We supply car washes and valeting firms, whose staff foam a vehicle and then change lances on the gun to rinse it.
We want one foam nozzle attachment for a pressure washer's gun that does both jobs with the detergent bottle attached.

1. Volume: 20,000 a year, at a works cost of about €25.
2. Washers: 400 to 600 l/h. Foaming and rinsing must both pass 600 l/h with no more than 170 bar at the gun.
3. Gun outlet: male M22 x 1.5 thread, 12 mm long, round a smooth 14 mm bore, 12 mm deep. The attachment is coupled by hand and must end up upright.
4. Rating: 300 bar at 60 °C. No yielding in a 450 bar proof test.
5. Changing between foam and rinse: by hand with the trigger released, at 50 N or less. It must never block the pump, nor shift while spraying.
6. Foam adjustable by hand from a round jet to a flat fan. Rinse as an upright flat jet.
7. Alkaline detergent, dosed at 1, 2 or 4 % of the water. The user sets the dose without tools.
8. Bottle: 2 litres, GPI 48-400 neck with 38 mm clear bore, 290 mm from lip to floor. Full, it weighs 2.5 kg and is carried at any angle.
9. Without the bottle: at most 300 mm long and 1.1 kg. Nothing more than 100 mm above the gun's axis, since the user looks over it.
10. It survives 100 N across the front end of any outlet, and 5 N·m on anything turned by hand.
11. A service bench can replace clogged foam parts and worn changeover seals with hand tools.

Our works has presses, welding, sheet-metal work, CNC milling and turning, injection moulding, heat treatment, brazing and assembly. Suppliers offer die casting, forging, extrusion, plating, rubber goods, springs, tube work and standard hardware.

---

## What the washer and the user impose

At 600 l/h, 0.167 kg/s leaves the lance. A 1.25 mm orifice (1.23 mm²) gives 136 m/s over its full area. With a discharge factor of 0.80 behind a smooth entry, it needs (136/0.80)² x 1000/2 = 144 bar. At 400 l/h it needs 64 bar.

The other governing cases are 300 bar with a 450 bar proof, 100 N at an outlet's tip, 5 N·m by hand, and a 25 N bottle.

## Two outlets, one above the other

| Choice | Option | Result |
|---|---|---|
| Outlets | One, shared | The rinse jet pushes with 0.167 x 170 = 28 N. It would hit the foam mesh, or the mesh would have to move aside. Rejected |
| | Two, side by side | At 71 mm offset the jet twists the gun sideways by 2 N·m; stacked, it lifts the front, against the bottle's weight. Rejected |
| | **Two, stacked** | Chosen |
| Changeover | Three-way ball | A lever can turn it under pressure, and a small port can shut both ways in mid-turn. Rejected |
| | Spool of one diameter | Balanced, so pressure does not lock it, and its rings cross the ports. Rejected |
| | **Stepped spool** | Chosen |
| Body | Milled from bar | A 110 x 50 x 30 mm block is 1.3 kg of duplex steel, more than the whole lance may weigh. Rejected on cost |
| | Forged brass | Yields at about 140 MPa; the port edges see up to 220 at 300 bar. Rejected |
| | **Forged duplex stainless steel** | Chosen |

The axes are 71 mm apart. That leaves 27 mm between the rinse guard and the foam sleeve for fingers. The guard's top is 84 mm above the gun's axis.

## A valve that pressure locks

The upright bore is 12, 10 and 12 mm in diameter. Water enters the narrow middle, and an outlet opens at each end of it. The spool moves 6 mm. At each stop one inner O-ring sits about 2 mm inside the middle bore and shuts its outlet. In mid-stroke both rings stand free, so the pump is never blocked. No ring rubs over a port's edge.

The open side's piston seals at 12 mm and the shut ring at 10 mm. The difference, 35 mm², holds the spool with 350 N at 100 bar. The price is that it switches only with the trigger released. Seal friction alone holds it then; I estimate 30 to 45 N at the button.

The spool is in two halves, so that the larger pistons enter from both ends. Their M6 x 0.75 stud has a 5 mm neck. At 300 bar, with water between the halves, pressure pulls it with at most 113 mm² x 30 MPa = 3.4 kN, or 173 MPa; the proof test makes that 260. With up to 90 MPa of shear left by tightening, that is √(260² + 3 x 90²) = 303. Bright-drawn 303, at about 400 MPa yield, suits it. Flats 8 mm apart under the buttons take spanners for 4.5 N·m.

## Making foam and shaping it

The drive nozzle shoots into a 2.4 mm throat. The low pressure round the jet lifts detergent. Air joins through side holes past the throat, and a 14 x 10 mm knitted mesh works the mixture into foam.

Hinged flaps could flatten the jet, but they add pivots where detergent dries. I use two 0.4 mm spring blades, free over 32.5 mm. An oval cam in the sleeve closes them from 7.3 to 1.4 mm in a 90° turn. Each tip is bent by up to 4.2 mm from its free position: 3 x 190,000 x 0.4 x 4.2/(2 x 32.5²) = 453 MPa, well within hard 301 strip, which yields at about 965.

## Bottle and dose

Three spigots on one plate have bores of 0.5, 0.7 and 1.0 mm. The user plugs the suction tube onto one of them. The cap's thread is 1.0 mm deep against the standard's 1.2, so that it strips off a plain core. A duckbill valve vents the bottle.

## Materials and processes

| Pieces | Material | Process and what it asks |
|---|---|---|
| Body | Duplex stainless 2205, nickel | Hot forged: bosses in the parting plane, 3° draft; the forge must agree to 1 mm of stock and 2 mm blends, which are tight for steel. Then solution annealed and machined |
| Rinse tube | Stainless 304, nickel | Bent once, silver brazed: straight ends |
| Nozzle holder | Brass CW617N, nickel | Turned, slotted |
| Spool halves, drive nozzle | Stainless 303 | Turned: thread reliefs, milled spanner faces |
| Inlet spigot, rinse nozzle | Stainless 420 | Turned, hardened |
| Nut and guard inserts, suction barb | Brass C360; barb nickel plated | Turned |
| Coupling nut, nozzle guard | PA6-GF30 | Moulded round the inserts: even walls |
| Barrel, valve cover | PA6-GF30 | Moulded: draft; slides for the barrel's side holes |
| Fan sleeve, buttons | Acetal | Moulded |
| Venturi, foam outlet, cap, dosing plate | PP | Moulded; dosing bores drilled |
| Fan blades | Spring steel 301 | Stamped, bent |
| Cap gasket | EPDM | Die cut |
| Suction tube | TPE | Cut from hose |

Forging and moulding carry the cost aim: most shapes come from a tool, and metal is kept for pressure, machine threads, pins, springs and mesh. O-rings, PTFE back-up rings, pins, screws, mesh and duckbill valve are bought.

## Order of assembly

1. Braze tube and holder to the body, within a few minutes, since duplex steel turns brittle if it is kept hot. A fixture sets the holder's lugs, because nothing on the tube does. Finish the valve bore, then plate.
2. Fit drive nozzle, rinse nozzle and guard.
3. Insert the spool from above and its end from below, tighten, then add the buttons.
4. Push on the cover. Pass the spigot through the nut and screw it in. Pressure test both positions.
5. Build outlet, blades, mesh and venturi on the bench. Slide them into the barrel, then pin the barrel to the body.
6. Add friction ring, sleeve and sleeve pin.
7. Pin on the cap. Add gasket, barb, tube and dosing plate, then test the suction.

## Check against the brief

| Need | Verdict |
|---|---|
| 1 Volume, cost | Not costed. Forging, moulding and bought hardware serve it; the duplex body, dearer than brass to forge and to machine, works against it |
| 2 Flow | To be tested. Foam: 144 bar plus about 5 in the ports. The rinse slit has nearly the same area |
| 3 Gun | Thread met. The nut reaches 9.9 mm past the spigot's shoulder, so 12 mm of thread clamps before it bottoms. The nut turns freely, so the lance is tightened upright. Whether a hand-tight nut then resists a level bottle's 25 x 0.18 = 4.5 N·m must be worked out |
| 4 Pressure | **Body met by estimate, to be tested; nozzle holder open.** The inlet boss, 22 mm outside and 14.2 inside, sees √3 x 30 x 22²/(22² - 14.2²) = 89 MPa at 300 bar and 134 at 450. The edges of the cross-drilled ports decide: I estimate 155 to 220 MPa there at 300 bar, so up to 1.5 x 220 = 330 MPa in the proof test. Brass, at about 140, would yield locally. Duplex stainless steel yields at about 450 MPa, or 400 at 60 °C, and as it is annealed beforehand, brazing does not soften it. It does soften the brass nozzle holder, whose socket floor, just past the tube's end (16.2 mm outside at the thread's root, 12.1 inside), would see 176 MPa at 450 bar as a long tube: work out the real stress or use stainless steel. Before release the body must be costed against the €25 and pass proof and cycling tests; the 303 spool and drive nozzle must also be checked for galling in it. Until then nobody may spray with this lance |
| 5 Changeover | Locking met, with 35 x 6.4 = 224 N even at 400 l/h; open mid-stroke met; button force to be tested |
| 6 Jets | Blade travel met, 7.3 to 1.4 mm; spray shapes to be tested |
| 7 Dose | To be tested at both flows. Bore areas are 1 : 1.96 : 4. At equal suction, 400 l/h would get 1.5 times the share and need smaller bores. The acetal must be a copolymer, to stand strong alkali |
| 8 Bottle | To be tested. With the bottle level I estimate 12 MPa at the edge of a pin hole, against 30 for PP. The shallow thread is the other weak spot; work both out at 60 °C, where PP keeps about half its strength |
| 9 Size, mass | Met: 263 mm long of 300, 84 mm above the axis of 100. Mass about 0.9 kg, to be weighed |
| 10 Handling | 100 N: the spigot's neck (11.8 mm outside, 6.2 inside) sees 21.5 N·m/149 mm³ = 144 MPa, plus 60 from pressure; the rinse tube bends at 100 MPa. Both hold: hardened 420 yields above 600 MPa, soft 304 at about 200. 5 N·m: to be tested. The sleeve's stops see 20 MPa, but its mouth has almost no margin if the whole torque lands on one point of the rim, so its 3.2 mm wall must grow there. Not shown yet: the barrel's wall at 100 N, nut insert and cap pins at 5 N·m; calculate them before release |
| 11 Service | Foam parts met: one pin frees the foam head. Changeover seals to be tested: the buttons' screws are locked with compound and must come out before two 8 mm spanners part the spool, so it must be a grade that their 2.5 mm key can undo |

design.py (build123d, millimetres) builds the pieces and their assembly, and ends with product, the parts list, where each made piece names the folder of its shop programs. Its other words: bodies: what moves as one, the first standing still; joins: how the copies of a body hold; joints: a tree, each at 0 in the pose drawn; holds_by: the pair that keeps a setting, or hand, or load; flexible: thin and springy; stops: copies that meet at the end of a range; followers: pushed along until they touch; order: each copy with the way it comes from, and how far; show: about six seconds of the product at work; stands: false if it is held, hung or bolted down; mounted: what a wall, door or bench holds; part_of: the larger machine; limbs: a latch, tab or flap that bends as part of its piece; carries: the load of its use; yearly: how many are made in a year; spec: the ratings, loads, sizes and flows of such a product. Part 1 of 2:

FILE: design.py
"""Cup foam lance with a push-button changeover between foam and high-pressure rinse."""
import math

from build123d import *


# Layout: x counts from the spool's axis, z from the foam axis
AXIS_HEIGHT, INLET_Z = 322, 6
RINSE_X, RINSE_ANGLE, RINSE_Z = -1, 45, 71
CAP_X, SUCTION_X = -37, -32.5
DRAFT = 0.6
TAPER = 2 * math.tan(math.radians(DRAFT))  # change of a moulded diameter along 1 mm
PIN_D, PIN_OFFSET, NOTCH_W = 3, 10, 3.2  # grooved pins and spring pins take holes of their nominal size
COLLAR_PIN_L, CAP_PIN_L, SLEEVE_PIN_L = 18, 30, 16

# Threads as (diameter, pitch) and O-rings as (bore, cord)
GUN_THREAD = (22, 1.5)
SPIGOT_THREAD, GUARD_THREAD = (14, 1.5), (18, 1.5)
JET_THREAD, BARB_THREAD, SPOOL_THREAD, SCREW_THREAD = (8, 1), (6, 1), (6, 0.75), (4, 0.7)
RINGS = {
    "Spool ring": (7, 1.5), "Piston ring": (9, 1.5), "Spigot ring": (11.5, 1.5), "Gun ring": (10.5, 2), "Rinse ring": (8, 1.5), "Jet ring": (6, 1.5),  # 90 Shore A, for 300 bar
    "Venturi ring": (8.5, 1.8), "Outlet ring": (13.5, 1.5), "Friction ring": (23, 2),
}
SEAL_L, SEAL_GAP = 3, 1.2  # room for an O-ring in a thread's relief
LEAD_IN, LEAD_IN_L = 0.4, 0.7  # the 30 degree mouth of every bore that an O-ring enters

# Body
STOCK, FORGE_DRAFT, BLEND, FACING_D = 1, 3, 2, 22
NECK_D, CONE_X = 17, -27
HUB_D, HUB_FRONT, HUB_REAR = 30, -11, 14
VALVE_BOSS_D, VALVE_L = 19, 38
BRANCH_D, BRANCH_L = 18, 25
FLANGE_D, FLANGE_Z = 26, -12.5
TAIL_D, TAIL_X, PLUG_D, PLUG_Z = 22, 35, 22, -24.5  # seats of cover and cap
NOSE_D, NOSE_TIP_D, NOSE_X, NOSE_FLANGE_D = 22, 21.7, -73, 26  # two lands for the barrel's drafted bore, and its shoulder
AIR_FLAT_Z, AIR_FLAT_L = -8.5, 9.5  # leads the air along the nose
VALVE_BORE, CENTRE_BORE, CENTRE_L = 12, 10, 10.5  # a piston's bore at each end, and a narrower one between them
PORT_D, PORT_OFFSET, RINSE_PORT_ANGLE = 3.5, 6.75, 15  # the inlet opens into the centre bore, an outlet at each end of it
FOAM_WAY_D = 5  # the foam port lies 67 deep: a stout drill runs up to the valve's bore, and its point opens the port
SOCKET_D, GALLERY_D, GALLERY_DEPTH = 12.1, 11, 11  # brazing socket for the rinse tube, and the room under it
NOSE_BORE, THROAT_BORE, THROAT_L, THROAT_X, CHAMBER_D, JET_X = 13, 12, 8, -35, 11, -28
SPIGOT_SEAL_D, JET_SEAL_D = 14.2, 8.6
SPIGOT_IN, JET_IN, TUBE_IN, BARB_IN = 17.5, 11.5, 8, 8.5  # lengths inside the body
VALVE_BOTTOM, VALVE_TOP = INLET_Z - VALVE_L / 2, INLET_Z + VALVE_L / 2

# Changeover valve; places on the spool count from the middle of its waist
STROKE, STEM_D = 6, 10
BUTTON_D, BUTTON_LIP_D, BUTTON_H, BUTTON_R, SCREW_RECESS_D = 19, 19.6, 7.5, 2.5, 8
BUTTON_WALL, BUTTON_SEAT, BUTTON_GAP, SCREW_L = 2, 3.5, 0.3, 6
WAIST_D, BEAD_D, BEAD_L, SPOOL_D, PISTON_D, SPOOL_IN = 6.5, 9, 1, 9.93, 11.9, 7
SPOOL_GROOVE, PISTON_GROOVE, BACKUP_W = (7.5, 5, 7), (9.5, 11.75, 14.75), 1  # diameter, from, to; no ring ever passes a port
STEM_AF, STEM_FLAT_L = 8, BUTTON_SEAT  # spanner flats on both stems, under the buttons
SPOOL_STOP, PISTON_END = (CENTRE_L + STROKE) / 2, (VALVE_L - STROKE) / 2
SPOOL_END = (VALVE_L + STROKE) / 2 + BUTTON_GAP + BUTTON_SEAT
SPOOL_Z = INLET_Z + STROKE / 2  # the spool is up: rinse
COVER_D, COVER_WALL, COVER_FRONT, COVER_REAR = 41, 3, -9, 16.5
SHROUD_D, SHROUD_H, SHROUD_KNEE, SHROUD_SLANT, FORK_W = 25.5, 45, 14, 40, 20.4
PILOT_L, PILOT_WALL = 3, 1.6  # the cover's ring that centres the nut's front

# Coupling
NUT_D, NUT_X, NUT_L, NUT_WALL, NUT_R = 45, 17, 66, 2.5, 2
NUT_FRONT_D, FLUTE_L, RIBS, RIB_W, RIB_START = 40, 32, 12, 4.5, 3
SHANK_D, SHANK_L, SHOULDER_D, SHOULDER_L, TIP_D, TIP_L = 17.5, 34, 20, 3, 13.9, 10
SPIGOT_BORE, KEY, KEY_DEPTH = 6.2, 6, 8
SPIGOT_L = SHANK_L + SHOULDER_L + TIP_L
TIP_GROOVE = (10.7, SPIGOT_L - 5.7, SPIGOT_L - 3)  # diameter, from, to
NUT_INSERT_D, NUT_INSERT_L, NUT_INSERT_HOLE = 26, 16, SHANK_D + 0.2  # its thread starts at the nut's mouth and takes 10 of the gun's
INSERT_LIP, INSERT_CHAMFER, NUT_WEB = 3, 0.3, 28.5
INSERT_GROOVE = (1.5, 2, 4.5)  # keys an insert in its moulding: less in diameter, from, to
NUT_INSERT_X = TAIL_X + SHANK_L - INSERT_LIP - 0.1

# Rinse branch
TUBE_D, BEND_R = 12, 30
GUARD_D, GUARD_REAR_D, GUARD_X, GUARD_L, GUARD_WALL = 37.5, 30.5, -116, 53, 2.3
GUARD_FLUTES, GUARD_FLUTE_W, GUARD_FLUTE_L, GUARD_TURN = 4, 11.5, 39, 26
RINSE_TIP_D, RINSE_L, FAN_NOTCH_L, FAN_NOTCH_DEPTH, FAN_NOTCH_ANGLE = 10.5, 12, 2.2, 3, 60
RINSE_SEAT_X, RINSE_FLANGE_D, RINSE_FLANGE_L, RINSE_ROOT_R, RINSE_BORE, RINSE_BORE_L = -150, 15, 3, 0.5, 5, 6
DOME_D, DOME_Z = 2, 8.8  # the notch opens this dome by a slit of 2 x 0.8, which passes as much as the drive nozzle
RINSE_AF, LUG_GAP, LUG_H = 12.8, 13, 2  # flats on the nozzle and lugs on its holder keep the fan upright
HOLDER_L, HOLDER_TAIL_D, HOLDER_TAIL_L, HOLDER_BORE, HOLDER_SEAL_D, HOLDER_SEAL_L = 30, 15.7, 10, 6, 11, 1.15
GUARD_BORE, GUARD_HUB_L, GUARD_INSERT_D, GUARD_INSERT_L, GUARD_INSERT_HOLE = 25.5, 17, 22, 25, 11.5
TUBE_WALL = 2.5
GUARD_INSERT_X = RINSE_SEAT_X - RINSE_FLANGE_L - INSERT_LIP
TUBE_END_X = RINSE_SEAT_X + HOLDER_L - HOLDER_TAIL_L

# Barrel and sleeve
COLLAR_D, COLLAR_X, COLLAR_L, COLLAR_PIN_X, COLLAR_PIN_Z, BARREL_D = 31, -51, 8, -55, 11, 28
SLEEVE_D, SLEEVE_X, SLEEVE_L = 33.2, -72, 108
SLEEVE_PIN_X, SLEEVE_PIN_Y, SLOT_W = -100, 13.6, 3.6  # right through the sleeve's wall, at a tangent to the barrel
HEAD_L, HEAD_WALL, SHOULDER_RUN, HEAD_CORNER_R = 51, 3.2, 5, 7
# The flared head at its root, past its shoulder and at its mouth: half width, half height, and the corner between side and top
HEAD_ROOT, HEAD_SHOULDER, HEAD_MOUTH = (16, 16.2, 11.8, 12), (20, 22.8, 12.5, 20), (21.7, 25.7, 13, 24.5)
BARREL_L, BARREL_END_WALL, FRICTION_D, FRICTION_L, AIR_X, AIR_D = 78, 3, 23.7, 2.2, -67, 5
FAN_TURN, CAM_LONG, CAM_SHORT, CAM_X, CAM_L, INNER_BORE, WEB_T = 90, 9.5, 6, -166.5, 3, 21, 2.4  # the cam shuts the blades from 7.3 to 1.4
STOP_D, STOP_W, STOP_L = 30.3, 6, 16  # the barrel's stop rib
BARREL_FLOOR_X = COLLAR_X - BARREL_L + BARREL_END_WALL
SLEEVE_WEB, CAM_Z = SLEEVE_X - COLLAR_X + BARREL_L + 0.2, SLEEVE_X - CAM_X - CAM_L / 2

# Injector, mesh and fan blades
ORIFICE_D, JET_BORE, JET_BORE_L, JET_CONE = 1.25, 4, 12, 60
JET_CONE_DEPTH = JET_BORE_L + JET_BORE / 2 / math.tan(math.radians(JET_CONE / 2))
JET_FLANGE_D, JET_FLANGE_L, JET_AF, JET_HEAD_L = 10.8, 1.5, 6, 4.5
MESH_D, MESH_L, MESH_X = 14, 10, BARREL_FLOOR_X + 15.5
STACK_PLAY = 0.8  # between venturi and mesh, for the scatter of the moulded lengths
VENTURI_L, THROAT_D, AIR_STEP, VENTURI_AIR_D, VENTURI_AIR_Z = THROAT_X - MESH_X - STACK_PLAY, 2.4, 40, 3, 43
VENTURI_BORE = [(6.5, 0), (THROAT_D, 4), (THROAT_D + 0.1, 9), (4.7, AIR_STEP), (6.5, AIR_STEP), (10.5, VENTURI_L)]  # cone, throat, two diffusers
VENTURI_SEAT_D, VENTURI_RIBS, VENTURI_RIB_W, VENTURI_STOP_D = 9.1, 4, 3.8, 15.2
OUTLET_X, OUTLET_L, OUTLET_D, OUTLET_RIM_D, OUTLET_BORE = MESH_X + 7.5, 31, 20.4, 17.6, 5
OUTLET_SEAL_D, OUTLET_SEAL_L, OUTLET_SEAL_Z = MESH_D + 2 * SEAL_GAP, 5.5, VENTURI_L - 4.5
VENTURI_PARTING_Z = OUTLET_SEAL_Z - 5  # its widest place, with parting line and gate, stays outside the outlet
BLADE_T, BLADE_W, BLADE_R, BLADE_GAP, BLADE_PRELOAD, EAR_W, EAR_L, TONGUE_W = 0.4, 10, 2.4, 8.5, 0.7, 15.1, 2.5, 4
BLADE_X = BARREL_FLOOR_X + EAR_L
BLADE_L = BLADE_X - CAM_X
BLADE_REACH = CAM_LONG + BLADE_PRELOAD - BLADE_GAP / 2  # drawn unbent, with the tongue's preload inside the cam

# Suction side
CAP_D, CAP_H, CAP_FLUTES, CAP_FLUTE_W, CAP_FLUTE_L = 54.5, 18, 8, 7.5, 13.5
CAP_NECK_D, CAP_PIN_Z, CAP_LUG_W, HUMP_D, HUMP_H = 27.5, -16.5, 7.4, 39, 8
BOTTLE_D, BOTTLE_PITCH, BOTTLE_TURNS = 47.7, 4.23, 1.5  # closure for a GPI 48-400 bottle neck, at its mouth
BOTTLE_CREST_D, BOTTLE_FLANK = 45.65, 25  # 1 deep for the standard's 1.2, so that it strips off the core
SEAT_D, SEAT_W, SEAT_DEPTH = 43.6, 1.6, 6.5  # the gasket's seat, for that neck's lip and its height of 10
CAP_ROOF, VENT_OFFSET, VENT_D, VENT_FLANGE_D, VENT_FLANGE_T, VENT_HOLE_D = 3, 15, 5, 8, 1, 1.5
BARB_SHANK_D, BARB_AF, BARB_HEX_L, BARB_L, BARB_BORE = 7.5, 11, 3, 12, 3
GASKET_D, GASKET_T, GASKET_SQUEEZE = 47.2, 2, 0.3
GASKET_HOLES = [(SUCTION_X - CAP_X, BARB_SHANK_D - 0.5), (-VENT_OFFSET, VENT_D - 0.5)]  # place, diameter
HOSE_D = 8
HOSE_BORE, RIDGE_D, BARB_TIP_D = 5, 6.1, 4.6  # a wall that bears the vacuum
PLATE_L, PLATE_W, PLATE_T, DOSE_PITCH, DOSE_H, DOSE_RIDGE_Z = 34, 12, 2.5, 11, 12, 8.5
DOSE_BORES, CHANNEL_W, CHANNEL_DEPTH = (0.5, 0.7, 1), 3, 1  # bores for 1, 2 and 4 % of detergent
DOSE_PLACES = [n * DOSE_PITCH for n in (-1, 0, 1)]
BARB_SHANK_L = SEAT_DEPTH + GASKET_T - GASKET_SQUEEZE
BARB_HOSE_Z = BARB_SHANK_L + BARB_HEX_L
BARB_TAIL = [(d, BARB_HOSE_Z + z) for d, z in ((HOSE_BORE + 0.1, 0), (HOSE_BORE + 0.1, 7), (RIDGE_D, 7), (RIDGE_D, 8), (BARB_TIP_D, BARB_L))]
HOSE_L = math.floor(AXIS_HEIGHT + PLUG_Z - BARB_HOSE_Z - PLATE_T)

BASE = (Align.CENTER, Align.CENTER, Align.MIN)
SLOPE = Vector(-1, 0, 0).rotate(Axis.Y, RINSE_ANGLE)
TUBE_FOOT = Vector(RINSE_X, 0, 0) + SLOPE * (BRANCH_L - TUBE_IN)
TUBE_KNEE = Vector(RINSE_X, 0, 0) + SLOPE * (RINSE_Z / SLOPE.Z)


def section(points):
    """The half section of a round piece, from (diameter, z) points."""
    return Face(Wire.make_polygon([(d / 2, 0, z) for d, z in points]))


def revolved(*points):
    return Solid.revolve(section(points), 360, Axis.Z)


def facing(origin, normal):
    """A plane on the body, with y across the lance."""
    return Plane(origin, x_dir=Vector(0, 1, 0).cross(Vector(normal)), z_dir=normal)


def tap_depth(thread, screwed_in):
    return screwed_in + 1.5 * thread[1]


def drill_depth(thread, screwed_in):
    return screwed_in + 3 * thread[1]


def drilled(d, depth):
    """A blind hole with its drill point, from z = 0 down."""
    return revolved((0, 0), (d, 0), (d, -depth), (0, -depth - 0.3 * d))


def tapped(thread, screwed_in):
    """A blind tapped hole with its drill point, from z = 0 down."""
    d, core = thread[0], thread[0] - thread[1]
    end, floor = tap_depth(thread, screwed_in), drill_depth(thread, screwed_in)
    return revolved((0, 0), (d, 0), (d, -end), (core, -end), (core, -floor), (0, -floor - 0.3 * core))


def seal_bore(d, depth):
    """A bore with a lead-in for an O-ring, from z = 0 down."""
    return revolved((0, 0), (d + 2 * LEAD_IN, 0), (d, -LEAD_IN_L), (d, -depth), (0, -depth))


def groove(root, start, end, d):
    """The outline of a groove in a diameter d."""
    return [(d, start), (root, start), (root, end), (d, end)]


def stud(thread, length, neck_d, relief):
    """The outline of a male thread, from its chamfered end to the shoulder at z = 0."""
    d, lead = thread[0], 0.7 * thread[1]
    return [(d - 2 * lead, -length), (d, lead - length), (d, -relief), (neck_d, -relief), (neck_d, 0)]


def strip(outline, width, start, end):
    """A drafted strip of a revolved outline, widest at start: a rib or a flute."""
    with BuildPart() as piece:
        revolve(section(outline))
        with BuildSketch(Plane.YZ):
            narrow = width / 2 - abs(end - start) * math.tan(math.radians(1))
            Polygon((-width / 2, start), (width / 2, start), (narrow, end), (-narrow, end), align=None)
        extrude(amount=max(d for d, _ in outline), both=True, mode=Mode.INTERSECT)
        split(bisect_by=Plane.YZ)
    return piece.part


TAIL_FACE = facing((TAIL_X, 0, INLET_Z), (1, 0, 0))
NOSE_FACE = facing((NOSE_X, 0, 0), (-1, 0, 0))
JET_FACE = facing((JET_X, 0, 0), (-1, 0, 0))
TOP_FACE = facing((0, 0, VALVE_TOP), (0, 0, 1))
BOTTOM_FACE = facing((0, 0, VALVE_BOTTOM), (0, 0, -1))
PLUG_FACE = facing((CAP_X, 0, PLUG_Z), (0, 0, -1))
BARB_FACE = facing((SUCTION_X, 0, PLUG_Z), (0, 0, -1))
BRANCH_FACE = facing(Vector(RINSE_X, 0, 0) + SLOPE * BRANCH_L, SLOPE)
THROAT_FACE = facing((THROAT_X - THROAT_L, 0, 0), (-1, 0, 0))
FOAM_PORT = facing((-VALVE_BORE / 2, 0, INLET_Z - PORT_OFFSET), (-1, 0, 0))
RINSE_PORT = facing((-VALVE_BORE / 2, 0, INLET_Z + PORT_OFFSET), Vector(-1, 0, 0).rotate(Axis.Y, RINSE_PORT_ANGLE))
# Inlet, foam and rinse port: start, drill and depth
PORTS = [
    (TAIL_FACE.offset(-drill_depth(SPIGOT_THREAD, SPIGOT_IN)), PORT_D, 9),
    (FOAM_PORT.offset(7.5), FOAM_WAY_D, 7.5 - 0.3 * (FOAM_WAY_D - PORT_D)),
    (RINSE_PORT.offset(4), PORT_D, 4.4),
]
PISTON_DEPTH = (VALVE_L - CENTRE_L) / 2
BODY_THREADS = [(TAIL_FACE, SPIGOT_THREAD, SPIGOT_IN), (JET_FACE, JET_THREAD, JET_IN), (BARB_FACE, BARB_THREAD, BARB_IN)]
TAIL_L, NOSE_L, PLUG_L = TAIL_X - HUB_REAR, COLLAR_X - NOSE_X, FLANGE_Z - PLUG_Z
SPIGOT_STUD = stud(SPIGOT_THREAD, SPIGOT_IN, SPIGOT_SEAL_D - 2 * SEAL_GAP, SEAL_L)
JET_STUD = stud(JET_THREAD, JET_IN, JET_SEAL_D - 2 * SEAL_GAP, SEAL_L)
BARB_STUD = stud(BARB_THREAD, BARB_IN, 4.7, 1.5)
HOLDER_STUD = stud(GUARD_THREAD, HOLDER_L, HOLDER_TAIL_D, HOLDER_TAIL_L)
SPOOL_STUD = stud(SPOOL_THREAD, SPOOL_IN, 5, 1.2)
# Each end of the spool, outward from its inner ring: land, stop face, piston and stem
SPOOL_HEAD = [
    (SPOOL_D, SPOOL_GROOVE[2]), (SPOOL_D, SPOOL_STOP), (PISTON_D - 0.4, SPOOL_STOP), (PISTON_D, SPOOL_STOP + 0.2), *groove(*PISTON_GROOVE, PISTON_D),
    (PISTON_D, PISTON_END), (STEM_D, PISTON_END), (STEM_D, SPOOL_END - 0.5), (STEM_D - 1, SPOOL_END), (0, SPOOL_END),
]


def forged_boss(face, *outline):
    """A round boss behind a machined face, with stock and a drafted end; outline: (diameter, depth) from the face inward."""
    d = outline[0][0]
    ridge = STOCK + d / 2 * math.tan(math.radians(FORGE_DRAFT))
    with BuildPart() as boss:
        revolve(section([(0, ridge + 1), (d, ridge + 1), *[(size, -depth) for size, depth in outline], (0, -outline[-1][1])]))
        with BuildSketch(Plane.YZ):
            Polygon((-d, 2 * STOCK - ridge), (0, ridge), (d, 2 * STOCK - ridge), (d, d), (-d, d), align=None)
        extrude(amount=d, both=True, mode=Mode.SUBTRACT)
    return face * boss.part


def make_forging():
    neck_x = COLLAR_X + 5
    with BuildPart() as forging:
        with BuildSketch(facing((CONE_X, 0, 0), (1, 0, 0))):
            Circle(NECK_D / 2)
        with BuildSketch(facing((HUB_FRONT, 0, INLET_Z), (1, 0, 0))):
            Circle(HUB_D / 2)
        loft()
        add(forged_boss(TAIL_FACE, (TAIL_D + 2 * STOCK, STOCK), (HUB_D, TAIL_L - STOCK), (HUB_D, TAIL_X - HUB_FRONT)))
        fillet(forging.edges().filter_by_position(Axis.X, HUB_FRONT - 0.1, HUB_FRONT + 0.1), 3 * BLEND)
        nose = (NOSE_D + 2 * STOCK, NOSE_L - 6), (NOSE_FLANGE_D, NOSE_L - 2), (NOSE_FLANGE_D, NOSE_L + 1.5)
        add(forged_boss(NOSE_FACE, *nose, (NECK_D, neck_x - NOSE_X), (NECK_D, CONE_X - NOSE_X)))
        fillet(forging.edges().filter_by_position(Axis.X, neck_x - 0.1, neck_x + 0.1), BLEND)
        for face, d, length in ((BRANCH_FACE, BRANCH_D, BRANCH_L - 12), (TOP_FACE, VALVE_BOSS_D, VALVE_L / 2), (BOTTOM_FACE, VALVE_BOSS_D, VALVE_L / 2)):
            add(forged_boss(face, (d, length)))
            fillet(forging.edges(Select.NEW), BLEND)
        add(forged_boss(PLUG_FACE, (FLANGE_D, PLUG_L + 2.5), (FLANGE_D - 15, PLUG_L + 10)))
    return forging.part

def make_body():
    with BuildPart() as body:
        add(make_forging())
        # Faced bosses, and the round seats
        with Locations(TOP_FACE, BOTTOM_FACE, BRANCH_FACE):
            Cylinder(FACING_D / 2, 3 * STOCK, align=BASE, mode=Mode.SUBTRACT)
        for face, d, length in ((TAIL_FACE, TAIL_D, TAIL_L), (NOSE_FACE, NOSE_D, NOSE_L), (NOSE_FACE, NOSE_TIP_D, NOSE_L - COLLAR_L), (PLUG_FACE, PLUG_D, PLUG_L)):
            add(face * revolved((0, 0), (d - 1, 0), (d, -0.5), (d, -length), (d + 12, -length), (d + 12, 3 * STOCK), (0, 3 * STOCK)), mode=Mode.SUBTRACT)
        # Notches for the pins of barrel and cap, and the air's flat
        with Locations((COLLAR_PIN_X, 0, COLLAR_PIN_Z + NOTCH_W / 2)):
            Box(NOTCH_W, NOSE_D, 2 * NOTCH_W, mode=Mode.SUBTRACT)
        with Locations(*[(CAP_X + side * (PIN_OFFSET + NOTCH_W / 2), 0, CAP_PIN_Z) for side in (-1, 1)]):
            Box(2 * NOTCH_W, PLUG_D, NOTCH_W, mode=Mode.SUBTRACT)
        with Locations((NOSE_X, 0, AIR_FLAT_Z)):
            Box(2 * AIR_FLAT_L, NOSE_D, NOSE_D, align=(Align.CENTER, Align.CENTER, Align.MAX), mode=Mode.SUBTRACT)
        # Bores for the spool, the venturi and the rings of spigot and drive nozzle
        for face in (TOP_FACE, BOTTOM_FACE):
            add(face * seal_bore(VALVE_BORE, PISTON_DEPTH), mode=Mode.SUBTRACT)
            add(face.offset(-PISTON_DEPTH) * seal_bore(CENTRE_BORE, CENTRE_L), mode=Mode.SUBTRACT)
        for face, d, depth in ((NOSE_FACE, NOSE_BORE, THROAT_X - THROAT_L - NOSE_X), (THROAT_FACE, THROAT_BORE, THROAT_L), (TAIL_FACE, SPIGOT_SEAL_D, SEAL_L), (JET_FACE, JET_SEAL_D, SEAL_L)):
            add(face * seal_bore(d, depth), mode=Mode.SUBTRACT)
        # Threads, ports, mixing chamber, suction passage and tube socket
        for face, thread, length in BODY_THREADS:
            add(face * tapped(thread, length), mode=Mode.SUBTRACT)
        add(BRANCH_FACE * drilled(GALLERY_D, GALLERY_DEPTH), mode=Mode.SUBTRACT)
        for face, d, depth in PORTS:
            add(face * drilled(d, depth), mode=Mode.SUBTRACT)
        for face, d, depth in ((NOSE_FACE, CHAMBER_D, JET_X - NOSE_X), (BARB_FACE, BARB_BORE, -PLUG_Z), (BRANCH_FACE, SOCKET_D, TUBE_IN)):
            with BuildSketch(face):
                Circle(d / 2)
            extrude(amount=-depth, mode=Mode.SUBTRACT)
    return body.part


def stem_flats():
    """What is milled off a stem for the spanner that screws the spool's halves together."""
    with BuildPart() as flats:
        with Locations(*[(0, side * (STEM_AF + STEM_D) / 2, SPOOL_END) for side in (-1, 1)]):
            Box(STEM_D, STEM_D, 2 * STEM_FLAT_L)
    return flats.part


def make_spool():
    """At each stop one inner ring lies 2 deep in the centre bore and shuts its outlet; in mid-stroke both outlets are open.

    The open side's piston is larger than that ring, so pressure drives the spool home and locks it there.
    """
    root, start, end = SPOOL_GROOVE
    half = [(WAIST_D, start - BEAD_L), (BEAD_D, start - BEAD_L), (BEAD_D, start), (root, start), (root, end)]
    threaded_end = [(d, z - end) for d, z in [(0, -SPOOL_IN), *SPOOL_STUD]]
    with BuildPart() as spool:
        revolve(section([*threaded_end, *[(d, -z) for d, z in half[::-1]], *half, *SPOOL_HEAD]))
        with Locations((0, 0, SPOOL_END)):
            add(tapped(SCREW_THREAD, SCREW_L - BUTTON_WALL), mode=Mode.SUBTRACT)
        add(stem_flats(), mode=Mode.SUBTRACT)
    return spool.part


def make_spool_end():
    """The lower piston, which goes in from below and closes the groove of the lower inner ring."""
    with BuildPart() as end:
        revolve(section([(0, SPOOL_GROOVE[2]), *SPOOL_HEAD]))
        with Locations((0, 0, SPOOL_END)):
            add(tapped(SCREW_THREAD, SCREW_L - BUTTON_WALL), mode=Mode.SUBTRACT)
        with Locations(-Plane.XY.offset(SPOOL_GROOVE[2])):
            add(tapped(SPOOL_THREAD, SPOOL_IN), mode=Mode.SUBTRACT)
        add(stem_flats(), mode=Mode.SUBTRACT)
    return end.part


def make_button():
    inside, roof, boss = BUTTON_D - 2 * BUTTON_WALL, BUTTON_SEAT + BUTTON_WALL, STEM_D + 1
    lip = [(BUTTON_LIP_D, 0), (BUTTON_LIP_D, 1), (BUTTON_D, 1.5)]
    with BuildPart() as button:
        revolve(section([(inside, 0), *lip, (BUTTON_D - 0.3, BUTTON_H), (0, BUTTON_H), (0, BUTTON_SEAT), (boss, BUTTON_SEAT), (boss + 0.4, roof), (inside - 0.3, roof)]))
        fillet(button.edges().sort_by(Axis.Z)[-1], BUTTON_R)
        with Locations((0, 0, BUTTON_H)):
            CounterBoreHole(SCREW_THREAD[0] / 2 + 0.1, SCREW_RECESS_D / 2, BUTTON_H - roof)
    return button.part


def cover_front():
    """What lies ahead of the cover's open end, which slants back toward both buttons."""
    knee = Vector(COVER_FRONT, SHROUD_KNEE)
    tip = knee + Vector(0, 13).rotate(Axis.Z, -SHROUD_SLANT)
    half = [(knee.X, knee.Y), (tip.X, tip.Y), (tip.X, SHROUD_H), (-COVER_D, SHROUD_H)]
    with BuildPart() as front:
        with BuildSketch(Plane.XZ):
            Polygon(*half, *[(x, -z) for x, z in half[::-1]], align=None)
        extrude(amount=SHROUD_H, both=True)
    return front.part


def cover_fork(d, height):
    """An upright round of diameter d that opens toward the front, with draft."""
    lip = Vector(0, d / 2).rotate(Axis.Z, -2.5 * DRAFT)
    mouth = lip + Vector(COVER_FRONT - 3, 0).rotate(Axis.Z, -2.5 * DRAFT)
    with BuildPart() as fork:
        with BuildSketch():
            with BuildLine():
                ThreePointArc(lip, (d / 2, 0), (lip.X, -lip.Y))
                Polyline(lip, mouth, (mouth.X, -mouth.Y), (lip.X, -lip.Y))
            make_face()
        extrude(amount=height / 2, both=True)
    return fork.part


def make_valve_cover():
    front, bore, seat = COVER_FRONT - 1, COVER_D - 2 * COVER_WALL, TAIL_D - 0.1
    pilot, tip = NUT_FRONT_D - 2 * NUT_WALL - 0.5, NUT_X + PILOT_L
    with BuildPart() as cover:
        add(cover_fork(SHROUD_D, SHROUD_H + 2))
        with BuildSketch(Plane.XZ):
            Trapezoid(SHROUD_H + 0.5, SHROUD_D + 2, 89, rotation=-90)
        extrude(amount=SHROUD_D, both=True, mode=Mode.INTERSECT)
        with Locations(Plane.YZ):
            add(revolved((0, front), (COVER_D, front), (COVER_D - 0.8, COVER_REAR - 0.6), (COVER_D - 2, COVER_REAR), (0, COVER_REAR)))
            add(revolved((0, front), (bore, front), (bore - 0.8, HUB_REAR), (seat, HUB_REAR), (seat, COVER_REAR), (0, COVER_REAR)), mode=Mode.SUBTRACT)
            add(revolved((pilot, COVER_REAR), (pilot - 0.2, tip), (pilot - 2 * PILOT_WALL + 0.2, tip), (pilot - 2 * PILOT_WALL, COVER_REAR)))
        add(cover_fork(FORK_W, SHROUD_H + 4), mode=Mode.SUBTRACT)
        add(cover_front(), mode=Mode.SUBTRACT)
    return cover.part


def make_inlet_spigot():
    face = SHANK_L + SHOULDER_L
    with BuildPart() as spigot:
        revolve(section([
            (0, -SPIGOT_IN), *SPIGOT_STUD, (SHANK_D, 0), (SHANK_D, SHANK_L), (SHOULDER_D, SHANK_L), (SHOULDER_D, face), (TIP_D, face),
            *groove(*TIP_GROOVE, TIP_D), (TIP_D, SPIGOT_L - 1), (TIP_D - 1, SPIGOT_L), (0, SPIGOT_L),
        ]))
        Hole(SPIGOT_BORE / 2)
        with BuildSketch(Plane.XY.offset(SPIGOT_L)):
            RegularPolygon(KEY / 2, 6, major_radius=False)
        extrude(amount=-KEY_DEPTH, mode=Mode.SUBTRACT)
    return spigot.part


def insert_room(d, length):
    """The outside of an insert, and so the room that it takes in its moulding."""
    less, start, end = INSERT_GROOVE
    return revolved((0, 0), (d, 0), (d, start), (d - less, start), (d - less, end), (d, end), (d, length), (0, length))


def thread_start(thread):
    """Where an insert's thread runs out above its lip."""
    return INSERT_LIP + 1.6 * thread[1]


def threaded_insert(d, length, thread, hole):
    """A knurled union nut with a lip, to be moulded in."""
    with BuildPart() as insert:
        add(insert_room(d, length))
        with Locations((0, 0, length)):
            CounterBoreHole((thread[0] - thread[1]) / 2, thread[0] / 2, length - thread_start(thread), length - INSERT_LIP)
            CounterSinkHole(hole / 2, thread[0] / 2 + INSERT_CHAMFER, counter_sink_angle=90)
    return insert.part


def make_nut_insert():
    return threaded_insert(NUT_INSERT_D, NUT_INSERT_L, GUN_THREAD, NUT_INSERT_HOLE)


def make_guard_insert():
    return threaded_insert(GUARD_INSERT_D, GUARD_INSERT_L, GUARD_THREAD, GUARD_INSERT_HOLE)


NUT_SEAT = Location((0, 0, NUT_INSERT_X - NUT_X))
GUARD_SEAT = Location((0, 0, GUARD_X - GUARD_INSERT_X), (180, 0, 0))


def make_coupling_nut():
    seat, waist = NUT_SEAT.position.Z, NUT_D - 0.6
    front, rear, hub, ledge = NUT_FRONT_D - 2 * NUT_WALL, NUT_D - 2 * NUT_WALL, NUT_INSERT_D + 2 * NUT_WALL, seat - NUT_WALL
    with BuildPart() as nut:
        revolve(section([(0, 0), (NUT_FRONT_D - 1, 0), (NUT_FRONT_D, 0.6), (NUT_FRONT_D + 1.6, FLUTE_L - 0.5), (waist, FLUTE_L), (NUT_D + 0.2, NUT_L), (0, NUT_L)]))
        fillet(nut.edges().sort_by(Axis.Z)[-1], NUT_R)
        rib = [(front + 2, RIB_START), (NUT_FRONT_D + 0.5, RIB_START), (waist - 1.8, RIB_START + 1), (waist - 0.4, FLUTE_L / 2), (waist, FLUTE_L), (front + 2, FLUTE_L)]
        with PolarLocations(0, RIBS):
            add(strip(rib, RIB_W, FLUTE_L, 0))
        # Cored from both ends, down to a web whose hub holds the insert at the mouth
        revolve(section([
            (0, 0), (front, 0), (front - NUT_WEB * TAPER, NUT_WEB), (NUT_INSERT_D + 0.4, NUT_WEB), (NUT_INSERT_D, ledge), (SHOULDER_D + 1, ledge), (SHOULDER_D + 1, seat), (0, seat),
        ]), mode=Mode.SUBTRACT)
        top, floor = seat + NUT_INSERT_L, NUT_WEB + NUT_WALL + 0.5
        revolve(section([(0, NUT_L), (rear, NUT_L), (rear - 1, floor), (hub + 0.5, floor), (hub - 0.5, top), (0, top)]), mode=Mode.SUBTRACT)
        add(NUT_SEAT * insert_room(NUT_INSERT_D, NUT_INSERT_L), mode=Mode.SUBTRACT)
    return nut.part


def make_rinse_tube():
    with BuildPart() as tube:
        with BuildLine() as path:
            FilletPolyline(TUBE_FOOT, TUBE_KNEE, (TUBE_END_X, 0, RINSE_Z), radius=BEND_R)
        with BuildSketch(facing(TUBE_FOOT, SLOPE)):
            Circle(TUBE_D / 2)
            Circle(TUBE_D / 2 - TUBE_WALL, mode=Mode.SUBTRACT)
        sweep(path=path.wire())
    return tube.part


def make_nozzle_holder():
    with BuildPart() as holder:
        add(Pos(0, 0, HOLDER_L) * revolved((0, -HOLDER_L), *HOLDER_STUD, (0, 0)))
        add(Pos(0, 0, HOLDER_L) * drilled(SOCKET_D, HOLDER_TAIL_L), mode=Mode.SUBTRACT)
        with Locations(-Plane.XY):
            CounterBoreHole(HOLDER_BORE / 2, HOLDER_SEAL_D / 2, HOLDER_SEAL_L, HOLDER_L)
        with BuildSketch():
            Circle(HOLDER_STUD[0][0] / 2)
            Rectangle(GUARD_THREAD[0], LUG_GAP, mode=Mode.SUBTRACT)
        extrude(amount=-LUG_H)
    return holder.part


def make_rinse_nozzle():
    with BuildPart() as nozzle:
        Cylinder(RINSE_TIP_D / 2, RINSE_L, align=BASE)
        chamfer(nozzle.edges().sort_by(Axis.Z)[-1], 0.6)
        Cylinder(RINSE_FLANGE_D / 2, RINSE_FLANGE_L, align=BASE)
        fillet(nozzle.edges().filter_by_position(Axis.Z, RINSE_FLANGE_L, RINSE_FLANGE_L).sort_by(SortBy.RADIUS)[0], RINSE_ROOT_R)
        Box(RINSE_FLANGE_D + 1, RINSE_AF, RINSE_L, align=BASE, mode=Mode.INTERSECT)
        # A blind bore ends in a dome; the vee notch cuts through that, and its flanks spread the jet into a fan
        with Locations(-Plane.XY):
            add(drilled(RINSE_BORE, RINSE_BORE_L), mode=Mode.SUBTRACT)
        Cylinder(DOME_D / 2, DOME_Z, align=BASE, mode=Mode.SUBTRACT)
        with Locations((0, 0, DOME_Z)):
            Sphere(DOME_D / 2, mode=Mode.SUBTRACT)
        for height in (FAN_NOTCH_DEPTH, 0.03):
            with BuildSketch(Plane.XY.offset(RINSE_L - FAN_NOTCH_DEPTH + height)):
                SlotCenterToCenter(FAN_NOTCH_L, 2 * height * math.tan(math.radians(FAN_NOTCH_ANGLE / 2)))
        loft(mode=Mode.SUBTRACT)
    return nozzle.part


def make_nozzle_guard():
    lip, mouth = GUARD_SEAT.position.Z, GUARD_D - 2 * GUARD_WALL
    web, hub, window = lip - GUARD_HUB_L, GUARD_INSERT_D + 3.2, GUARD_INSERT_HOLE + 1.5
    with BuildPart() as guard:
        revolve(section([
            (0, 0), (GUARD_REAR_D - 2.5, 0), (GUARD_REAR_D, 1.5), (GUARD_REAR_D + 1, 7), (GUARD_REAR_D + 3, 11), (GUARD_D, GUARD_L - 1), (GUARD_D - 1.6, GUARD_L), (0, GUARD_L),
        ]))
        flute = [(GUARD_REAR_D - 1.5, 0), (GUARD_D - 4.3, GUARD_FLUTE_L), (GUARD_D + 1, GUARD_FLUTE_L + 2), (GUARD_D + 1, 0)]
        with PolarLocations(0, GUARD_FLUTES):
            add(strip(flute, GUARD_FLUTE_W, 0, GUARD_L), mode=Mode.SUBTRACT)
        # Cored from both ends, down to a web with a hub round the insert
        revolve(section([(0, 0), (GUARD_BORE, 0), (GUARD_BORE - web * TAPER, web), (0, web)]), mode=Mode.SUBTRACT)
        revolve(section([
            (0, GUARD_L), (mouth, GUARD_L), (mouth - 2.7, GUARD_FLUTE_L + 1), (hub + 3.4, web + 3), (hub + 0.4, web + 3), (hub, lip + 2), (window, lip + 2), (window, lip), (0, lip),
        ]), mode=Mode.SUBTRACT)
        add(GUARD_SEAT * insert_room(GUARD_INSERT_D, GUARD_INSERT_L), mode=Mode.SUBTRACT)
    return guard.part


def make_drive_nozzle():
    """A socket spanner tightens it by the hexagon, clear of the orifice."""
    with BuildPart() as nozzle:
        revolve(section([(0, -JET_IN), *JET_STUD, (JET_FLANGE_D, 0), (JET_FLANGE_D, JET_FLANGE_L), (0, JET_FLANGE_L)]))
        with BuildSketch():
            RegularPolygon(JET_AF / 2, 6, major_radius=False)
        extrude(amount=JET_HEAD_L)
        Hole(ORIFICE_D / 2)
        with Locations(-Plane.XY.offset(-JET_IN)):
            add(revolved((0, 0), (JET_BORE, 0), (JET_BORE, -JET_BORE_L), (0, -JET_CONE_DEPTH)), mode=Mode.SUBTRACT)
    return nozzle.part

def make_venturi():
    """A cone of even wall with an O-ring at each end. Ribs centre it and stop it on the nose; air comes in at the step between the diffusers."""
    mouth, parting, seal = THROAT_X - NOSE_X, VENTURI_PARTING_Z, OUTLET_SEAL_Z
    outside = [(VENTURI_SEAT_D - 0.5, 0), (VENTURI_SEAT_D, 0.4), (VENTURI_SEAT_D, SEAL_L), (10.6, mouth), (12.5, AIR_STEP), (OUTLET_SEAL_D - 0.2, parting), (OUTLET_SEAL_D - 0.3, seal)]
    spigot = [(MESH_D + 0.05, seal), (MESH_D - 0.05, VENTURI_L - LEAD_IN_L), (MESH_D - 2 * LEAD_IN, VENTURI_L)]
    lands = [(THROAT_BORE - 0.2, SEAL_L), (THROAT_BORE - 0.1, THROAT_L), (NOSE_BORE - 0.8, THROAT_L + 1), (NOSE_BORE - 0.15, mouth)]
    rib = [(8, SEAL_L), *lands, (VENTURI_STOP_D, mouth), (VENTURI_STOP_D + 0.6, parting - 1), (12, parting - 1)]
    with BuildPart() as venturi:
        revolve(section([*outside, *spigot, *VENTURI_BORE[::-1]]))
        with PolarLocations(0, VENTURI_RIBS, 180 / VENTURI_RIBS):
            add(strip(rib, VENTURI_RIB_W, seal, 0))
        with Locations((0, 0, VENTURI_AIR_Z)):
            Cylinder(VENTURI_AIR_D / 2, MESH_D, rotation=(90, 0, 0), mode=Mode.SUBTRACT)
    return venturi.part


def make_foam_outlet():
    """A cup for the mesh, with a flat-sided nose on which the blades lie; their ears wedge in its rim."""
    seat, wall, rim = OUTLET_X - MESH_X + MESH_L, OUTLET_X - BLADE_X, OUTLET_X - BARREL_FLOOR_X
    with BuildPart() as outlet:
        revolve(section([(0, 0), (OUTLET_D + rim * TAPER, 0), (OUTLET_D, rim), (OUTLET_RIM_D, rim), (OUTLET_RIM_D - 0.2, wall), (0, wall)]))
        with BuildSketch(Plane.XY.offset(wall)):
            Rectangle(BLADE_W, BLADE_GAP)
        extrude(amount=OUTLET_L - wall, taper=DRAFT)
        revolve(section([
            (0, 0), (OUTLET_SEAL_D + 2 * LEAD_IN, 0), (OUTLET_SEAL_D + 0.05, LEAD_IN_L), (OUTLET_SEAL_D - 0.05, OUTLET_SEAL_L), (MESH_D + 0.4, OUTLET_SEAL_L), (MESH_D + 0.3, seat - MESH_L),
            (MESH_D - 0.05, seat - MESH_L + 0.5), (MESH_D - 0.25, seat), (MESH_D - 2, seat), (OUTLET_BORE + 0.3, seat + 1), (OUTLET_BORE, OUTLET_L), (0, OUTLET_L),
        ]), mode=Mode.SUBTRACT)
    return outlet.part


def blade_outline(length):
    """The blade seen flat, up to the given length: eared root, leaf, and the tongue that rides on the cam."""
    leaf = BLADE_L - BLADE_R - 2.5 * BLADE_T
    half = [(0, EAR_W / 2), (EAR_L, EAR_W / 2), (EAR_L, BLADE_W / 2), (leaf, BLADE_W / 2), (leaf, TONGUE_W / 2), (length, TONGUE_W / 2)]
    return half + [(x, -y) for x, y in half[::-1]]


def make_fan_blade():
    with BuildPart() as blade:
        with BuildSketch():
            Polygon(*blade_outline(BLADE_L), align=None)
        extrude(amount=BLADE_REACH)
        with BuildSketch(Plane.XZ) as side:
            Rectangle(BLADE_L, BLADE_REACH, align=Align.MIN)
            fillet(side.vertices().group_by(Axis.X)[-1].sort_by(Axis.Y)[0], BLADE_R + BLADE_T)
            with Locations((BLADE_L - BLADE_T, BLADE_T)):
                RectangleRounded(2 * BLADE_L, 2 * BLADE_REACH, BLADE_R, align=(Align.MAX, Align.MIN), mode=Mode.SUBTRACT)
        extrude(amount=EAR_W, both=True, mode=Mode.INTERSECT)
        fillet(blade.edges().filter_by(Axis.X).group_by(Axis.Z)[-1], TONGUE_W / 2 - 0.1)
    return blade.part


def barrel_d(x):
    return BARREL_D - (COLLAR_X - COLLAR_L - x) * TAPER


def pin_slot(reach):
    """The groove in which the pin keeps the sleeve on, out to the given reach."""
    first, run = Vector(0, SLEEVE_PIN_Y - NOTCH_W / 2), Vector(SLEEVE_PIN_L / 2, 0)
    last, start, end = first.rotate(Axis.Z, -FAN_TURN), first - run, (first + run).rotate(Axis.Z, -FAN_TURN)
    with BuildPart() as slot:
        with BuildSketch(Plane.XY.offset(COLLAR_X - SLEEVE_PIN_X)):
            with BuildLine():
                RadiusArc(first, last, first.Y)
                Polyline(last, end, (reach, end.Y), (reach, reach), (start.X, reach), start, first)
            make_face()
        extrude(amount=SLOT_W / 2, both=True)
    return slot.part


def stop_outline(d, start, end):
    """The side view of the stop rib or of its recess; z counts from the sleeve's rear end, where the diameter is d."""
    return [(BARREL_D - 2, start), (d - start * TAPER, start), (d - end * TAPER, end), (BARREL_D - 2, end)]


def stop_rib(d, start, end):
    width = STOP_W - 2 * start * math.tan(math.radians(1))
    return Rot(0, 0, 90) * strip(stop_outline(d, start, end), width, start, end)


def make_barrel():
    step, floor = BARREL_L - FRICTION_L, BARREL_L - BARREL_END_WALL
    with BuildPart() as barrel:
        revolve(section([
            (NOSE_D + 0.25, 0), (COLLAR_D, 0), (COLLAR_D - 0.2, COLLAR_L - 0.5), (COLLAR_D - 1.2, COLLAR_L), (BARREL_D, COLLAR_L),
            (barrel_d(COLLAR_X - step), step), (FRICTION_D, step), (FRICTION_D, BARREL_L), (0, BARREL_L), (0, floor), (OUTLET_D + 0.2, floor),
        ]))
        with Locations((COLLAR_PIN_Z, 0, COLLAR_X - COLLAR_PIN_X)):
            Cylinder(PIN_D / 2, COLLAR_D, rotation=(90, 0, 0), mode=Mode.SUBTRACT)
        add(Pos(0, 0, COLLAR_X - SLEEVE_X) * stop_rib(STOP_D, SLEEVE_X - COLLAR_X + COLLAR_L - 1, STOP_L))
        # Window that clamps the blades on the nose, with a lead-in and slots that pass their tongues; open air intake underneath; groove for the sleeve's pin
        with BuildSketch(Plane.XY.offset(floor)):
            Rectangle(BLADE_W + 0.2, BLADE_GAP + 2 * BLADE_T)
            Rectangle(TONGUE_W + 0.6, OUTLET_D + 1)
            Circle(OUTLET_D / 2 + 0.1, mode=Mode.INTERSECT)
        extrude(amount=BARREL_END_WALL, mode=Mode.SUBTRACT)
        with BuildSketch(Plane.XY.offset(floor)):
            Rectangle(BLADE_W + 0.2 + 2 * LEAD_IN, BLADE_GAP + 2 * (BLADE_T + LEAD_IN))
        extrude(amount=2 * LEAD_IN_L, taper=30, mode=Mode.SUBTRACT)
        with Locations((0, 0, COLLAR_X - AIR_X)):
            Cylinder(AIR_D / 2, BARREL_D, rotation=(0, -90, 0), align=BASE, mode=Mode.SUBTRACT)
        add(pin_slot(BARREL_D), mode=Mode.SUBTRACT)
    return barrel.part


def head_section(run, wall):
    """A section of the sleeve's head, run from its root: bulging sides, a nearly flat top and bottom, round corners."""
    swell = 1 - math.exp(-run / SHOULDER_RUN)
    width, height, y, x = [a + (b - a) * swell + (c - b) * run / HEAD_L for a, b, c in zip(HEAD_ROOT, HEAD_SHOULDER, HEAD_MOUTH)]
    x, y = x - 0.85 * wall, y - 0.65 * wall
    with BuildSketch(Plane.XY.offset(SLEEVE_L - HEAD_L + run)) as outline:
        with BuildLine():
            for s in (1, -1):
                ThreePointArc((s * x, -s * y), (s * (height - wall), 0), (s * x, s * y))
                ThreePointArc((s * x, s * y), (0, s * (width - wall)), (-s * x, s * y))
        make_face()
        fillet(outline.vertices(), HEAD_CORNER_R - wall)
    return outline.sketch


def head(wall=0):
    """The sleeve's head, or what lies that far inside it."""
    return Solid.make_loft([head_section(HEAD_L * n / 14, wall).wire() for n in range(15)])


def funnel(wall=0, length=0):
    """The bore that leads the blades' tongues from a circle into the oval cam, or what lies that far outside it."""
    across = Plane.XY.rotated((0, 0, 90))
    with BuildPart() as bore:
        with BuildSketch(across.offset(SLEEVE_WEB)):
            Circle(INNER_BORE / 2 + wall)
        with BuildSketch(across.offset(CAM_Z + length)):
            Ellipse(CAM_LONG + wall, CAM_SHORT + wall)
        loft()
    return bore.part


def make_fan_sleeve():
    bore, floor = barrel_d(SLEEVE_X) + 0.4, SLEEVE_WEB + WEB_T
    end = floor + 3
    with BuildPart() as sleeve:
        add(head())
        revolve(section([(0, 0), (SLEEVE_D - 1.6, 0), (SLEEVE_D, 0.8), (SLEEVE_D + end * TAPER, end), (0, end)]))
        with BuildPart(mode=Mode.SUBTRACT):
            add(head(HEAD_WALL))
            split(bisect_by=Plane.XY.offset(floor))
        # Bore for the barrel, and the inner tube that ends in the cam
        add(funnel(WEB_T, CAM_L))
        revolve(section([(0, 0), (bore, 0), (bore - SLEEVE_WEB * TAPER, SLEEVE_WEB), (0, SLEEVE_WEB)]), mode=Mode.SUBTRACT)
        add(funnel(), mode=Mode.SUBTRACT)
        with BuildSketch(Plane.XY.offset(CAM_Z)):
            Ellipse(CAM_LONG, CAM_SHORT, rotation=90)
        extrude(amount=CAM_L, mode=Mode.SUBTRACT)
        # The recess whose ends meet the barrel's rib
        recess = STOP_D + 0.3, 0, STOP_L + 0.8
        revolve(Rot(0, 0, 90) * section(stop_outline(*recess)), revolution_arc=FAN_TURN, mode=Mode.SUBTRACT)
        with Locations(Rot(0, 0, 0), Rot(0, 0, FAN_TURN)):
            add(stop_rib(*recess), mode=Mode.SUBTRACT)
        with Locations((0, SLEEVE_PIN_Y, SLEEVE_X - SLEEVE_PIN_X)):
            Cylinder(PIN_D / 2, SLEEVE_D, rotation=(0, 90, 0), mode=Mode.SUBTRACT)
    return sleeve.part


def cap_pockets():
    """The air chamber in the hump, and the coring of the lugs."""
    inner, outer, top = CAP_NECK_D - 1, HUMP_D - 5.5, HUMP_H - 2.5
    with BuildPart() as pockets:
        revolve(section([(inner, -CAP_ROOF), (outer, -CAP_ROOF), (outer - 0.5, top), (inner + 0.5, top)]))
        with BuildSketch(Plane.XY.offset(-CAP_ROOF)):
            with Locations((PIN_D / 2 - PIN_OFFSET, 0)):
                Rectangle(HUMP_D / 2, CAP_PIN_L - 3, align=(Align.MAX, Align.CENTER))
            with Locations((PIN_OFFSET, 0)):
                Rectangle(PIN_D, CAP_PIN_L - 3)
        extrude(amount=HUMP_H + CAP_ROOF, taper=1, mode=Mode.INTERSECT)
    return pockets.part


def make_bottle_cap():
    with BuildPart() as cap:
        revolve(section([(0, 0), (CAP_D - 9, 0), (CAP_D - 0.6, -2), (CAP_D, -CAP_H), (BOTTLE_D, -CAP_H), (BOTTLE_D - 0.4, -CAP_ROOF), (0, -CAP_ROOF)]))
        flute = [(CAP_D - 2.8, 0), (CAP_D - 2.2, -CAP_FLUTE_L), (CAP_D + 1, -CAP_FLUTE_L - 1.5), (CAP_D + 1, 0)]
        with PolarLocations(0, CAP_FLUTES):
            add(strip(flute, CAP_FLUTE_W, 0, -CAP_H), mode=Mode.SUBTRACT)
        # Seats for the gasket, over the bottle's lip and round the barb, and two pads on the vent valve's flange
        inner = SEAT_D - 2 * SEAT_W
        revolve(section([(inner - 0.2, -CAP_ROOF), (SEAT_D + 0.2, -CAP_ROOF), (SEAT_D, -SEAT_DEPTH), (inner, -SEAT_DEPTH)]))
        with Locations((SUCTION_X - CAP_X, 0, -SEAT_DEPTH)):
            Cone(BARB_AF / 2, BARB_AF / 2 + 0.1, SEAT_DEPTH - CAP_ROOF, align=BASE)
        with Locations(*[(side * (VENT_FLANGE_D - 1.5) / 2 - VENT_OFFSET, 0, -CAP_ROOF) for side in (-1, 1)]):
            Box(1.5, VENT_D, SEAT_DEPTH - CAP_ROOF - VENT_FLANGE_T, align=(Align.CENTER, Align.CENTER, Align.MAX))
        # Neck, pin lugs and the hump over the vent
        Cone(CAP_NECK_D / 2, CAP_NECK_D / 2 - 0.25, PLUG_L, align=BASE)
        with BuildPart() as lugs:
            with BuildSketch():
                with GridLocations(2 * PIN_OFFSET, 0, 2, 1):
                    Rectangle(CAP_LUG_W, CAP_PIN_L + 1.5)
            extrude(amount=PLUG_L - 0.5, taper=1)
            fillet(lugs.edges().filter_by(Axis.Y).group_by(Axis.Z)[-1], 3)
        with BuildPart() as hump:
            Cone(HUMP_D / 2, HUMP_D / 2 - 0.5, HUMP_H, align=BASE)
            fillet(hump.edges().sort_by(Axis.Z)[-1], 2.5)
            split(bisect_by=Plane.YZ.offset(-PIN_OFFSET - 2), keep=Keep.BOTTOM)
        with Locations(*[(side * PIN_OFFSET, 0, CAP_PIN_Z - PLUG_Z) for side in (-1, 1)]):
            Cylinder(PIN_D / 2, CAP_D, rotation=(90, 0, 0), mode=Mode.SUBTRACT)
        # Socket for the body's plug, and holes for barb and vent
        revolve(section([(0, 0), (PLUG_D + 0.15, 0), (PLUG_D + 0.4, PLUG_L), (0, PLUG_L)]), mode=Mode.SUBTRACT)
        add(cap_pockets(), mode=Mode.SUBTRACT)
        with Locations((SUCTION_X - CAP_X, 0, -SEAT_DEPTH)):
            Cone(BARB_SHANK_D / 2 + 0.3, BARB_SHANK_D / 2 + 0.2, SEAT_DEPTH, align=BASE, mode=Mode.SUBTRACT)
        with Locations((-VENT_OFFSET, 0, HUMP_H)):
            Hole(VENT_HOLE_D / 2, CAP_ROOF)
        # Buttress thread with its steep flank under the bottle's, and a drafted crest
        start, root, crest = 1.9 - CAP_H, BOTTLE_D / 2 + 0.2, BOTTLE_CREST_D / 2
        rise = (root - crest) * math.tan(math.radians(BOTTLE_FLANK))
        with BuildSketch(Plane.XZ):
            Polygon((root, start - 1.5), (root, start + 0.4 + rise), (crest, start + 0.4), (crest + 0.1, start - 0.4), align=None)
        sweep(path=Helix(BOTTLE_PITCH, BOTTLE_TURNS * BOTTLE_PITCH, root, (0, 0, start), mode=Mode.PRIVATE), is_frenet=True)
    return cap.part


def make_cap_gasket():
    with BuildPart() as gasket:
        Cylinder(GASKET_D / 2, GASKET_T, align=BASE)
        for x, d in GASKET_HOLES:
            with Locations((x, 0, GASKET_T)):
                Hole(d / 2)
    return gasket.part


def make_suction_barb():
    with BuildPart() as barb:
        with BuildSketch(Plane.XY.offset(BARB_SHANK_L)):
            RegularPolygon(BARB_AF / 2, 6, major_radius=False)
        extrude(amount=BARB_HEX_L)
        revolve(section([(0, -BARB_IN), *BARB_STUD, (BARB_SHANK_D, 0), (BARB_SHANK_D, BARB_HOSE_Z), *BARB_TAIL, (0, BARB_HOSE_Z + BARB_L)]))
        Hole(BARB_BORE / 2)
    return barb.part


def make_suction_tube():
    with BuildPart() as hose:
        Cylinder(HOSE_D / 2, HOSE_L, align=BASE)
        Hole(HOSE_BORE / 2)
    return hose.part


def dosing_channels():
    """Grooves underneath, which keep the bores open on the bottle's floor."""
    with BuildPart() as channels:
        with Locations(*[(x, -CHANNEL_W / 2, 0) for x in DOSE_PLACES]):
            Box(CHANNEL_W, PLATE_W, 2 * CHANNEL_DEPTH, align=(Align.CENTER, Align.MIN, Align.CENTER))
    return channels.part


def make_dosing_plate(bores=DOSE_BORES):
    stem = HOSE_BORE + 0.1
    spigot = revolved(
        (BARB_BORE - 0.3, PLATE_T), (stem, PLATE_T), (stem, DOSE_RIDGE_Z - 1), (RIDGE_D, DOSE_RIDGE_Z - 0.6), (RIDGE_D, DOSE_RIDGE_Z),
        (BARB_TIP_D + 0.2, DOSE_H - 2), (BARB_TIP_D, DOSE_H), (BARB_BORE, DOSE_H))
    with BuildPart() as plate:
        with BuildSketch():
            SlotOverall(PLATE_L, PLATE_W)
        extrude(amount=PLATE_T, taper=2)
        fillet(plate.edges().group_by(Axis.Z)[-1], 1)
        add(dosing_channels(), mode=Mode.SUBTRACT)
        with Locations(*[(x, 0, 0) for x in DOSE_PLACES]):
            add(spigot)
        for x, d in zip(DOSE_PLACES, bores):
            with Locations((x, 0, PLATE_T)):
                Hole(d / 2)
    return plate.part


# Bought parts
def make_o_ring(bore, cord):
    with BuildPart() as ring:
        Torus((bore + cord) / 2, cord / 2)
    return ring.part
